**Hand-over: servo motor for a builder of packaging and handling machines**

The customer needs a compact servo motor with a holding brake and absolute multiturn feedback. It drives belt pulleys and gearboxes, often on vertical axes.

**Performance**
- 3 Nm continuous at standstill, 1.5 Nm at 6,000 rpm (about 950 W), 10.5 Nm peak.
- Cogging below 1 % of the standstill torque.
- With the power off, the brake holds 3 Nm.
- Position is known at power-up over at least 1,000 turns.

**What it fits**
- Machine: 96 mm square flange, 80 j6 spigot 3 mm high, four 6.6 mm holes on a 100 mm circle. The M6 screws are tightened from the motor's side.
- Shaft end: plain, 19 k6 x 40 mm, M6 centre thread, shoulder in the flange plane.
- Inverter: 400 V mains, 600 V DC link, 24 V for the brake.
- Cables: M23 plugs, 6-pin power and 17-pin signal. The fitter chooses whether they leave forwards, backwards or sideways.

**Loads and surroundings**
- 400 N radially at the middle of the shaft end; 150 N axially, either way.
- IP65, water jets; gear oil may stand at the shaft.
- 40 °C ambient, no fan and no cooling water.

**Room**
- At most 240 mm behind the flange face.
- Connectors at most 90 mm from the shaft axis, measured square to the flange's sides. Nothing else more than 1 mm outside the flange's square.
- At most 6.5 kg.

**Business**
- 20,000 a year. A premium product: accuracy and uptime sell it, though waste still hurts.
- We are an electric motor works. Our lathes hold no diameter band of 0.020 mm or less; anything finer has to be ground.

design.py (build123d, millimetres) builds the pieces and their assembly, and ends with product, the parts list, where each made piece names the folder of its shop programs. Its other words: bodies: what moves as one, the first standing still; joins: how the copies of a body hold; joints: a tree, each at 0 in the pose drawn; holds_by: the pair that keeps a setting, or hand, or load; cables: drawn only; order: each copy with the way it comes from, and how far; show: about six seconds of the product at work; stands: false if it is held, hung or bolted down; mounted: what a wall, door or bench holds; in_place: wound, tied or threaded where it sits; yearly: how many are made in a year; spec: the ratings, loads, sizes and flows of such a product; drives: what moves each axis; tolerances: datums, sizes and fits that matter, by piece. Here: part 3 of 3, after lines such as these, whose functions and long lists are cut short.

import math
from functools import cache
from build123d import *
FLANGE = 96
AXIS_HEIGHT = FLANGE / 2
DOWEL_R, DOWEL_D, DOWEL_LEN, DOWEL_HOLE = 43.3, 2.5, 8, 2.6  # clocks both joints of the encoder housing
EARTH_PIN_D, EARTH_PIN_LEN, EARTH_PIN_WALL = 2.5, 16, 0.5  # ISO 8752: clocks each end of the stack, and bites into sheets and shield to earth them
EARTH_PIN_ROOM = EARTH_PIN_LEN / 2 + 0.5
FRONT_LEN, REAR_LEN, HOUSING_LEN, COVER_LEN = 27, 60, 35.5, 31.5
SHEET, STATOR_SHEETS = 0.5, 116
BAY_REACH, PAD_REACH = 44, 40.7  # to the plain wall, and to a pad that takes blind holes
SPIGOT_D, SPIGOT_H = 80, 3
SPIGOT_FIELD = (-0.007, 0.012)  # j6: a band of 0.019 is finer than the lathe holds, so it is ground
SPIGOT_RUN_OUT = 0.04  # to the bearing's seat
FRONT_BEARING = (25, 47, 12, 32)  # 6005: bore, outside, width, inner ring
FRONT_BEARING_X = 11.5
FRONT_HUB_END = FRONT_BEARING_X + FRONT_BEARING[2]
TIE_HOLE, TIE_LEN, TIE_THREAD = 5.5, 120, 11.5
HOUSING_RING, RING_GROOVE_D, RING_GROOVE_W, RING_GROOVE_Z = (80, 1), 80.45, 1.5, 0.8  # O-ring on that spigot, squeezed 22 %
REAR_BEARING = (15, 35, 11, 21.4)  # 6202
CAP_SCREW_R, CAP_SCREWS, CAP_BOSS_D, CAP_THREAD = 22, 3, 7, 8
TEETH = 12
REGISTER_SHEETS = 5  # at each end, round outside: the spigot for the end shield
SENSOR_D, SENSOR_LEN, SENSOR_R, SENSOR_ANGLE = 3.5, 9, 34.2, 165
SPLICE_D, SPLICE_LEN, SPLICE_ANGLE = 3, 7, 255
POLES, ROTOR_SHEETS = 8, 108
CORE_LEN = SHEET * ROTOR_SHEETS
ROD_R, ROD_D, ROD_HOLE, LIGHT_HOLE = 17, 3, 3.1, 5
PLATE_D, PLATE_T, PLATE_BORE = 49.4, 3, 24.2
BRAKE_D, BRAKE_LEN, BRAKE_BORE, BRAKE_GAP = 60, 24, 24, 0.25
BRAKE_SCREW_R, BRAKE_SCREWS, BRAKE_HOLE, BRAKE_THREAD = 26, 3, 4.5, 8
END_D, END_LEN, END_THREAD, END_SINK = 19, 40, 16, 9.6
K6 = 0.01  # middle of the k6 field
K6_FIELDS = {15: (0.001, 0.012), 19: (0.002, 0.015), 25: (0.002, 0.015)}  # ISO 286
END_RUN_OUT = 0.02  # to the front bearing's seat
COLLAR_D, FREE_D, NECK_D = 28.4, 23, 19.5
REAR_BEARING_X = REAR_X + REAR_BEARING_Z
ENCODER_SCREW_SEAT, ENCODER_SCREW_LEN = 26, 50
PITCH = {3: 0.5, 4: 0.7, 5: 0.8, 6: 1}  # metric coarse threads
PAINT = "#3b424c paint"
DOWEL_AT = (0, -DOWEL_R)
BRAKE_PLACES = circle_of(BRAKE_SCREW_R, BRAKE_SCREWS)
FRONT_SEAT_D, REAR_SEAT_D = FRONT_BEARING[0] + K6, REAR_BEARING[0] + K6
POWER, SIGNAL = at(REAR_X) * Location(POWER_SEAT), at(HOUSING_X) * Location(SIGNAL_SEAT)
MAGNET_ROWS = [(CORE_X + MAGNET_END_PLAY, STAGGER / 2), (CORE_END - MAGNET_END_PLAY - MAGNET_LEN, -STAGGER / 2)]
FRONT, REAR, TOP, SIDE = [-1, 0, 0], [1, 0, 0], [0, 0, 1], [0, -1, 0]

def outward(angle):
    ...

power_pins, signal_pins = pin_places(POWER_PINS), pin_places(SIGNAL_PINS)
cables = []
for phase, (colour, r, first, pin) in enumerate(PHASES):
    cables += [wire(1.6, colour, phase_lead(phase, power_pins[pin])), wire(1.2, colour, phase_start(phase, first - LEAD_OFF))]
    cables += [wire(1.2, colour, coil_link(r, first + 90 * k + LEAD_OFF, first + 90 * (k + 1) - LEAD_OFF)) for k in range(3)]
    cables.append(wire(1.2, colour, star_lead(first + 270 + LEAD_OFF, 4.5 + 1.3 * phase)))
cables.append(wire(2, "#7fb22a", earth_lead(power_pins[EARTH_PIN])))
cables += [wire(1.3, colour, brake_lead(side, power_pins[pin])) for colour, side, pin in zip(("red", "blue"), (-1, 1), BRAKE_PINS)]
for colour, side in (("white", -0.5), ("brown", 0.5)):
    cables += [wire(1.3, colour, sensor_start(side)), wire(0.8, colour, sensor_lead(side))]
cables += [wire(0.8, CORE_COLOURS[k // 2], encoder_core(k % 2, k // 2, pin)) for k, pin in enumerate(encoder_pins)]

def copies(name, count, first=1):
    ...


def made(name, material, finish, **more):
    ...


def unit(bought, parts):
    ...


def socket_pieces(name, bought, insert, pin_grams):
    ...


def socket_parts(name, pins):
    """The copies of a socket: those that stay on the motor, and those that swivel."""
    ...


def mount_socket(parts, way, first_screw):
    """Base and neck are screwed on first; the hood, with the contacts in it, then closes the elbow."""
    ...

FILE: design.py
def put(names, way, travel):
    return {"put": [names] if isinstance(names, str) else names, "from": way, "travel": travel}


def k6_seat(d, z, **more):
    """A seat of the shaft, with its limits taken from the size as drawn."""
    return {"at": [(d + K6) / 2, 0, z], "size": [round(limit - K6, 3) for limit in K6_FIELDS[d]], **more}


def chain(names, join):
    return [[a, b, join] for a, b in zip(names, names[1:])]


stator_sheets, rotor_sheets, register_sheets = copies("Stator lamination", STATOR_SHEETS), copies("Rotor lamination", ROTOR_SHEETS), copies("Register lamination", 2 * REGISTER_SHEETS)
coils, liners, closures, magnets = copies("Coil", TEETH), copies("Slot liner", TEETH), copies("Slot closure", TEETH), copies("Magnet", 2 * POLES)
stack = register_sheets[-2::-2] + stator_sheets + register_sheets[1::2]
headers, receptacles = ([f"{name} {half}-1" for name in ("Phase", "Sensor")] for half in ("header", "receptacle"))
pinned_sheets = int(EARTH_PIN_LEN / 2 / SHEET) - 1
brake_field = ["Brake inner pole-1", "Brake outer pole-1", "Brake magnet-1", "Brake coil-1"]
brake_rotor = ["Brake hub-1", "Brake spring-1", "Brake armature-1"]
front_bearing, rear_bearing = ([f"{end} bearing {ring} ring-1" for ring in ("inner", "outer")] for end in ("Front", "Rear"))
(power_base, power_elbow), (signal_base, signal_elbow) = socket_parts("Power", power_pins), socket_parts("Signal", signal_pins)

pieces = {
    **made("Front shield", "aluminium A380", PAINT),
    **made("Rear shield", "aluminium A380", PAINT),
    **made("Encoder housing", "aluminium A380", PAINT),
    **made("Encoder cover", "aluminium A380", PAINT),
    **made("Cover seal", "rubber FKM", "black rubber"),
    **made("Power grommet", "silicone", "#a8442a rubber"),
    **made("Signal grommet", "silicone", "#a8442a rubber"),
    **made("Stator lamination", "electrical steel M400-50A", "steel"),
    **made("Register lamination", "electrical steel M400-50A", "steel"),
    **made("End insulator", "PPS-GF40", "#b99a6b plastic"),
    **made("Shaft", "steel C45", "bright steel"),
    **made("Rotor lamination", "electrical steel M400-50A", "steel"),
    **made("Rotor end plate", "brass C260", "brass"),  # not magnetic, and heavy enough to balance by
    **made("Bearing cap", "mild steel S235", "zinc steel"),
    **made("Bandage ring", "stainless steel 304", "stainless steel"),
    **unit("epoxy impregnating resin, class F, dipped and baked", {"Stator resin": ("epoxy resin", PAINT, 8)}),
    **unit("enamelled copper wire 0.63 mm, grade 2, 200 C, 40 turns", {"Coil": ("copper", "copper", 18.5)}),
    **unit("slot liner of aramid paper 0.25 mm, class H, 8 kV, creased and cut to length", {"Slot liner": ("aramid paper", "#e6dcbc plastic", 0.4)}),
    **unit("slot closure and phase separator of aramid paper 0.35 mm, class H, folded", {"Slot closure": ("aramid paper", "#e6dcbc plastic", 0.8)}),
    **unit("silicon temperature sensor KTY84-130, head and leads in two polyimide sleeves: reinforced insulation to EN 61800-5-1, 6 kV", {"Temperature sensor": ("polyimide", "#c98a2c plastic", 0.3)}),
    **unit("keyed 3-way header for blind mating, 630 V 16 A, 155 C", {"Phase header": ("PPS-GF40", "black plastic", 2.5)}),
    **unit("keyed 3-way receptacle with floating contacts and fixing lug, 630 V 16 A, 155 C", {"Phase receptacle": ("PPS-GF40", "black plastic", 3)}),
    **unit("keyed 2-way header for blind mating, 1 A, 155 C, closed housing proof to 6 kV", {"Sensor header": ("PPS-GF40", "white plastic", 1.3)}),
    **unit("keyed 2-way receptacle with floating contacts and fixing lug, 1 A, 155 C, closed housing proof to 6 kV", {"Sensor receptacle": ("PPS-GF40", "white plastic", 1.8)}),
    **unit("insulated crimp splice 1.5 mm2, 600 V", {"Star splice": ("copper", "yellow plastic", 0.4)}),
    **unit("NdFeB magnet N38UH, loaf 26.5 x 14 x 3.5, crown R18, nickel-plated", {"Magnet": ("NdFeB", "nickel", 8.5)}),
    **unit("glass-fibre roving in epoxy resin", {"Bandage": ("glass fibre and epoxy", "#b9b48c plastic", 5)}),
    **unit("wave spring washer for a bearing of 47, 46.6 x 39.2 x 0.6, 90 N", {"Wave spring": ("spring steel", "bright steel", 2.3)}),
    **unit("rotary shaft seal 25 x 40 x 7, type A, FKM", {"Shaft seal": ("rubber FKM", "black rubber", 11.8)}),
    **unit("shaft circlip DIN 471 15 x 1, groove 14.3 x 1.1", {"Shaft circlip": ("spring steel", "blackened spring steel", 0.7)}),
    **unit("shim ring 25 x 35 x 0.5, steel, DIN 988", {"Brake shim": ("steel strip, cold rolled", "steel", 1.85)}),
    **unit("slotted spring pin ISO 8752 2.5 x 16, heavy duty, 4.38 kN", {"Earth pin": ("spring steel", "bright steel", 0.37)}),
    **unit("silicone rubber tube 3 x 5.4", {"Sensor sleeve": ("silicone", "#a8442a rubber", 0.2)}),
    **unit("cable clip for 4 mm, pad 10 x 10, heat-stabilised polyamide", {"Lead clip": ("PA66", "black plastic", 0.2)}),
    **unit("spring lock washer M4, DIN 127 B, 4.1 x 7.6 x 0.9", {"Earth lock washer": ("zinc steel", "zinc steel", 0.2)}),
    **unit("bare ring terminal 2.5 mm2, M4", {"Earth lug": ("copper, tinned", "tin", 1.2)}),
    **unit("permanent-magnet holding brake 4 N m, 24 V 13 W, 60 x 39, bore 20, air gap 0.2 to 0.5", {
        "Brake inner pole": ("steel", "zinc steel", 215), "Brake outer pole": ("steel", "zinc steel", 88), "Brake magnet": ("NdFeB", "nickel", 30),
        "Brake coil": ("copper", "copper", 62), "Brake hub": ("steel", "zinc steel", 77), "Brake spring": ("spring steel", "blackened spring steel", 4),
        "Brake armature": ("steel", "blackened steel", 52)}),
    **unit("absolute multiturn encoder 56 mm, 2048 sin/cos, 4096 turns, 5 V 0.6 W, 1:10 taper, with stator coupling", {
        "Encoder body": ("aluminium", "aluminium", 200), "Encoder shaft": ("steel", "bright steel", 45), "Encoder support": ("spring steel", "bright steel", 2.5)}),
    **unit("keyed 14-way encoder plug, 1 A", {"Encoder plug": ("PBT-GF30 V0", "black plastic", 1.5)}),
    **unit("keyed 2-way plug, 1 A", {"Sensor plug": ("PBT-GF30 V0", "black plastic", 0.5)}),
    **socket_pieces("Power", "angled rotatable M23 power connector, 6 pins, 630 V 28 A, IP67", "#a3232b plastic", 1.2),
    **socket_pieces("Signal", "angled rotatable M23 signal connector, 17 pins, 125 V 3 A, IP67", "black plastic", 0.4),
    **{f"{end} bearing {ring} ring": {"bought": f"BEARING {size}"} for end, size in (("Front", 6005), ("Rear", 6202)) for ring in ("inner", "outer")},  # sealed, clearance C3
    "Housing seal": {"bought": "ORING {}x{}".format(*HOUSING_RING), "material": "rubber FKM"},
    "Tie rod": {"bought": f"RIVET {ROD_D}x{CORE_LEN + 2 * PLATE_T:g}"},  # its second head is upset after fitting
    "Dowel": {"bought": f"ISO2338 {DOWEL_D}x{DOWEL_LEN}"},
    # all screws but the earth screw carry a locking patch (DIN 267-28), which their names leave out
    "Tie screw": {"bought": f"ISO4762 M5x{TIE_LEN}", "finish": PAINT},
    "Housing screw": {"bought": "ISO4762 M4x30", "finish": PAINT},
    "Cover screw": {"bought": "ISO4762 M5x16", "finish": PAINT},
    "Socket screw": {"bought": "ISO4762 M3x8", "finish": PAINT},
    "Brake screw": {"bought": "ISO4762 M4x12"},
    "Cap screw": {"bought": "ISO4762 M3x10"},  # tightened to 0.4 N m above the running torque of its locking patch
    "Receptacle screw": {"bought": "ISO4762 M3x8"},
    "Support screw": {"bought": "ISO4762 M3x6"},
    "Encoder screw": {"bought": f"ISO4762 M5x{ENCODER_SCREW_LEN}"},
    "Earth screw": {"bought": "ISO4762 M4x8"},
}
for springy in ("Wave spring", "Shaft circlip", "Earth pin", "Slot liner", "Slot closure"):
    pieces[springy]["flexible"] = True
pieces["Brake inner pole"]["threads"] = [{"male": False, "d": 4, "pitch": PITCH[4], "from": [x, y, BRAKE_LEN], "to": [x, y, BRAKE_LEN - BRAKE_THREAD]} for x, y in BRAKE_PLACES]

product = {
    "name": "Permanent-magnet servo motor, 96 mm flange, 3 Nm, with holding brake and multiturn encoder",
    "yearly": 20000,
    "pieces": pieces,
    "bodies": {
        "frame": [],
        "rotor": ["Shaft-1", *rotor_sheets, *magnets, *copies("Rotor end plate", 2), *copies("Tie rod", 4), "Bandage-1", *copies("Bandage ring", 2),
                  front_bearing[0], rear_bearing[0], "Shaft circlip-1", *brake_rotor, "Encoder shaft-1", "Encoder screw-1"],
        "power elbow": power_elbow,
        "signal elbow": signal_elbow,
    },

    "joins": [
        # four laser seams make the stack one conductor, and a spring pin in each end ties it to the earthed shields
        *chain(stack, "weld"),
        *[["Earth pin-1", name, "press"] for name in ("Front shield-1", *stator_sheets[:pinned_sheets])],
        *[["Earth pin-2", name, "press"] for name in ("Rear shield-1", *stator_sheets[-pinned_sheets:])],
        # impregnating resin makes the rest of the stator one block with it
        ["Stator resin-1", stator_sheets[0], "glue"],
        ["End insulator-1", stack[0], "glue"], ["End insulator-2", stack[-1], "glue"],
        *[[name, "End insulator-2", "glue"] for name in headers],
        *[[coil, f"End insulator-{end}", "glue"] for coil in coils for end in (1, 2)],
        *[[paper, coil, "glue"] for papers in (liners, closures) for paper, coil in zip(papers, coils)],
        ["Temperature sensor-1", coils[SENSOR_ANGLE * TEETH // 360], "glue"], ["Star splice-1", coils[SPLICE_ANGLE * TEETH // 360], "glue"],
        *[[name, "Shaft-1", "press"] for name in (*rotor_sheets, front_bearing[0], rear_bearing[0], "Brake hub-1")],
        *[[magnet, rotor_sheets[(1 + 2 * (k // POLES)) * ROTOR_SHEETS // 4], "glue"] for k, magnet in enumerate(magnets)],
        *[[magnet, "Bandage-1", "glue"] for magnet in magnets],
        *[[name, "Bandage-1", "glue"] for name in (*copies("Rotor end plate", 2), *copies("Bandage ring", 2))],
        # the tie screws hold these two joints; an anaerobic flange sealant closes them and parts again
        ["Front shield-1", stator_sheets[0], "glue"], ["Rear shield-1", stator_sheets[-1], "glue"],
        ["Shaft seal-1", "Front shield-1", "press"],
        ["Dowel-1", "Rear shield-1", "press"], ["Dowel-2", "Encoder housing-1", "press"], ["Dowel-3", "Encoder housing-1", "press"],
        ["Cover seal-1", "Encoder cover-1", "press"],  # by its nubs
        ["Encoder plug-1", "Encoder body-1", "press"], ["Sensor plug-1", "Encoder body-1", "press"],  # plugged in and latched
        ["Power grommet-1", "Rear shield-1", "press"], ["Signal grommet-1", "Encoder housing-1", "press"], ["Sensor sleeve-1", "Rear shield-1", "press"],
        ["Lead clip-1", "Rear shield-1", "glue"],  # bonded with epoxy
    ],
    "joints": [
        {"name": "shaft", "type": "hinge", "on": "frame", "moves": "rotor", "at": [0, 0, AXIS_HEIGHT], "axis": REAR},
        {"name": "power swivel", "type": "hinge", "on": "frame", "moves": "power elbow", "at": list(POWER.position), "axis": TOP, "range": [-180, 90],
         "holds_by": ["Power friction sleeve-1", "Power socket neck-1"]},
        {"name": "signal swivel", "type": "hinge", "on": "frame", "moves": "signal elbow", "at": list(SIGNAL.position), "axis": SIDE, "range": [-180, 90],
         "holds_by": ["Signal friction sleeve-1", "Signal socket neck-1"]},
    ],
    "drives": [{"joint": "shaft", "by": ["Coil-1", "Magnet-1"], "rated": 3, "peak": 10.5, "speed": 6000 * 6, "brake": True}],
    # Supply, all from the inverter in its cabinet:
    #   three phases from a 600 V DC link, 264 V induced at 6000 rpm, 4.4 A at stall, 15 A peak: power socket (28 A contacts), leads of 1 mm2, receptacle and header, four coils in series, star splice
    #   protective earth: middle contact of the power socket, lug screwed to the rear shield; from there by spring pins and weld seams to every sheet and the front shield
    #   brake, 24 V DC, 0.55 A, from the inverter's brake output: two contacts of the power socket, two leads to the brake's coil
    #   encoder, 5 V DC, 0.12 A, with sine, cosine, clock and data: signal socket, twelve cores of the harness, keyed plug
    #   winding temperature, 2 mA, to the inverter's sensor input: two more cores of the harness, the encoder's second socket, two leads through the rear shield, receptacle and header,
    #     the sensor's own leads, which have reinforced insulation wherever they lie by the winding
    # Fuses, current limit, the brake's varistor and the stop circuit are the inverter's: it slows the shaft, drops the brake's supply and removes the torque.
    "cables": cables,
    "order": [
        # all sheets go on one mandrel, which fills the bore and has bars in the slots; pressed, the stack is made up to its length within half a sheet;
        # it is welded on the mandrel, and both spigots are ground on it
        {"group": "stack", "steps": [{"put": stack[:1]}, *[put(sheet, REAR, 5) for sheet in stack[1:]]]},
        {"group": "stator", "steps": [
            {"put": ["@stack"]},
            put("End insulator-1", FRONT, 10), put("End insulator-2", REAR, 10),
            put(liners, REAR, 80),
            {"put": coils, "in_place": "wound"},
            put(closures, REAR, 85),
            put([*headers, "Temperature sensor-1", "Star splice-1"], REAR, 10),
            {"put": ["Stator resin-1"], "in_place": "poured"},  # spigots, joint faces and contacts are masked
            put("Earth pin-1", FRONT, 20), put("Earth pin-2", REAR, 20)]},
        # the core is stacked on a mandrel and on its rods, riveted, and pressed on the shaft as one
        {"group": "core", "steps": [
            {"put": ["Rotor end plate-1"]},
            put(copies("Tie rod", 4), FRONT, 65),
            *[put(name, REAR, 65) for name in (*rotor_sheets, "Rotor end plate-2")]]},
        {"group": "rotor", "steps": [
            {"put": ["Shaft-1"]},
            put("@core", REAR, 135),
            *[put(magnet, outward(k * 360 / POLES + MAGNET_ROWS[k // POLES][1]), 10) for k, magnet in enumerate(magnets)],
            {"put": ["Bandage-1"], "in_place": "wound"},
            put("Bandage ring-1", FRONT, 70), put("Bandage ring-2", REAR, 80),
            # the rotor is now balanced to 3 g mm in its two end plates, while a drill still reaches the rear one
            put(brake_rotor, REAR, 60),  # hub and armature come balanced to 1 g mm
            put(front_bearing, FRONT, 70)]},
        # the rear shield is wired whole while it is open; the sensor's leads come through the sleeve from behind, and then latch in their receptacle
        {"group": "rear end", "steps": [
            {"put": ["Rear shield-1"]},
            put("Dowel-1", REAR, 10),
            put("Earth lug-1", FRONT, 60), put("Earth lock washer-1", FRONT, 60), put("Earth screw-1", FRONT, 65),
            put("Sensor sleeve-1", REAR, 15), {"put": ["Lead clip-1"], "path": [[0, 0, -10], [-45, 0, 0]]},
            put(brake_field, FRONT, 60), put(copies("Brake screw", BRAKE_SCREWS), REAR, 20),
            put(receptacles, FRONT, 35), put(copies("Receptacle screw", 2), FRONT, 35),
            put("Power grommet-1", TOP, 10), *mount_socket((power_base, power_elbow), TOP, 1)]},
        # the rotor stands upright with its drive end's shoulder on the anvil, and takes the rear end and its bearing before it goes into the stator
        {"group": "rotor in rear end", "steps": [
            {"put": ["@rotor"]},
            put("@rear end", REAR, 80),
            # its own magnet now holds the brake shut: a depth gauge in the open bore, from the brake's pilot to the shaft's shoulder, gives the shim
            put("Brake shim-1", REAR, 20),
            put(rear_bearing, REAR, 20),  # pressed by its inner ring; the outer ring slides
            put("Shaft circlip-1", REAR, 10), put("Bearing cap-1", REAR, 10), put(copies("Cap screw", CAP_SCREWS), REAR, 15)]},
        {"put": ["Front shield-1"]},
        put("Wave spring-1", REAR, 25),
        put("@stator", REAR, 20), put("@rotor in rear end", REAR, 140),
        put(copies("Tie screw", 4), REAR, TIE_LEN + 10),
        put("Shaft seal-1", FRONT, 50),  # back first, with its lip greased
        put(["Encoder support-1", "Encoder body-1", "Encoder shaft-1"], REAR, 20), put("Encoder screw-1", REAR, 75), put(copies("Support screw", 2), REAR, 55),
        put("Housing seal-1", REAR, 65),
        {"group": "housing", "steps": [
            {"put": ["Encoder housing-1"]}, put(copies("Dowel", 2, 2), REAR, 10),
            put("Signal grommet-1", SIDE, 10), *mount_socket((signal_base, signal_elbow), SIDE, 5)]},
        put("@housing", REAR, 100), put(copies("Housing screw", 4), REAR, 45),
        put(["Encoder plug-1", "Sensor plug-1"], REAR, 15),
        {"group": "cover", "steps": [{"put": ["Encoder cover-1"]}, put("Cover seal-1", FRONT, 5)]},
        put("@cover", REAR, 30), put(copies("Cover screw", 2), REAR, 25),
    ],
    "show": [
        {"move": {"shaft": 1080}, "seconds": 2, "steady": True},
        {"move": {"shaft": 270, "power swivel": -180, "signal swivel": -180}, "seconds": 2},
        {"move": {"shaft": 1440, "power swivel": 0, "signal swivel": 0}, "seconds": 2},
    ],
    "stands": False,
    "mounted": ["Front shield-1"],
    # the two faces that the machine takes, and the seats of the turning bearing rings
    "tolerances": {
        "Shaft": {"datums": [[(FRONT_BEARING[0] + COLLAR_D) / 4, 0, FRONT_HUB_END], [FRONT_SEAT_D / 2, 0, FRONT_BEARING_X]],
                  "features": [k6_seat(END_D, -END_LEN / 2, position=END_RUN_OUT), k6_seat(FRONT_BEARING[0], FRONT_BEARING_X),
                               k6_seat(REAR_BEARING[0], REAR_BEARING_X + REAR_BEARING[2] / 2)]},
        "Front shield": {"datums": [[0, (BAY_REACH + FLANGE / 2) / 2, FRONT_LEN], [FRONT_BEARING[1] / 2, 0, FRONT_BEARING_X], [DOWEL_AT[0] + EARTH_PIN_D / 2, DOWEL_AT[1], FRONT_LEN - EARTH_PIN_ROOM / 2]],
                         "features": [{"at": [SPIGOT_D / 2, 0, -SPIGOT_H / 2], "size": list(SPIGOT_FIELD), "position": SPIGOT_RUN_OUT}]},
    },
    # volts are those of the inverter's mains, watts the output at 6000 rpm
    "spec": {"grams": 5400, "size": [252, None, None], "ip": 65, "volts": 400, "watts": 950, "mates": [["Front shield-1", "PCD 100"]],
             "loads": [{"on": "Shaft-1", "newtons": 400, "way": [0, 0, -1], "at": [-END_LEN / 2, 0, AXIS_HEIGHT]},
                       {"on": "Shaft-1", "newtons": 150, "way": REAR, "at": [-END_LEN, 0, AXIS_HEIGHT]},
                       {"joint": "shaft", "newton_metres": 10.5}]},
}
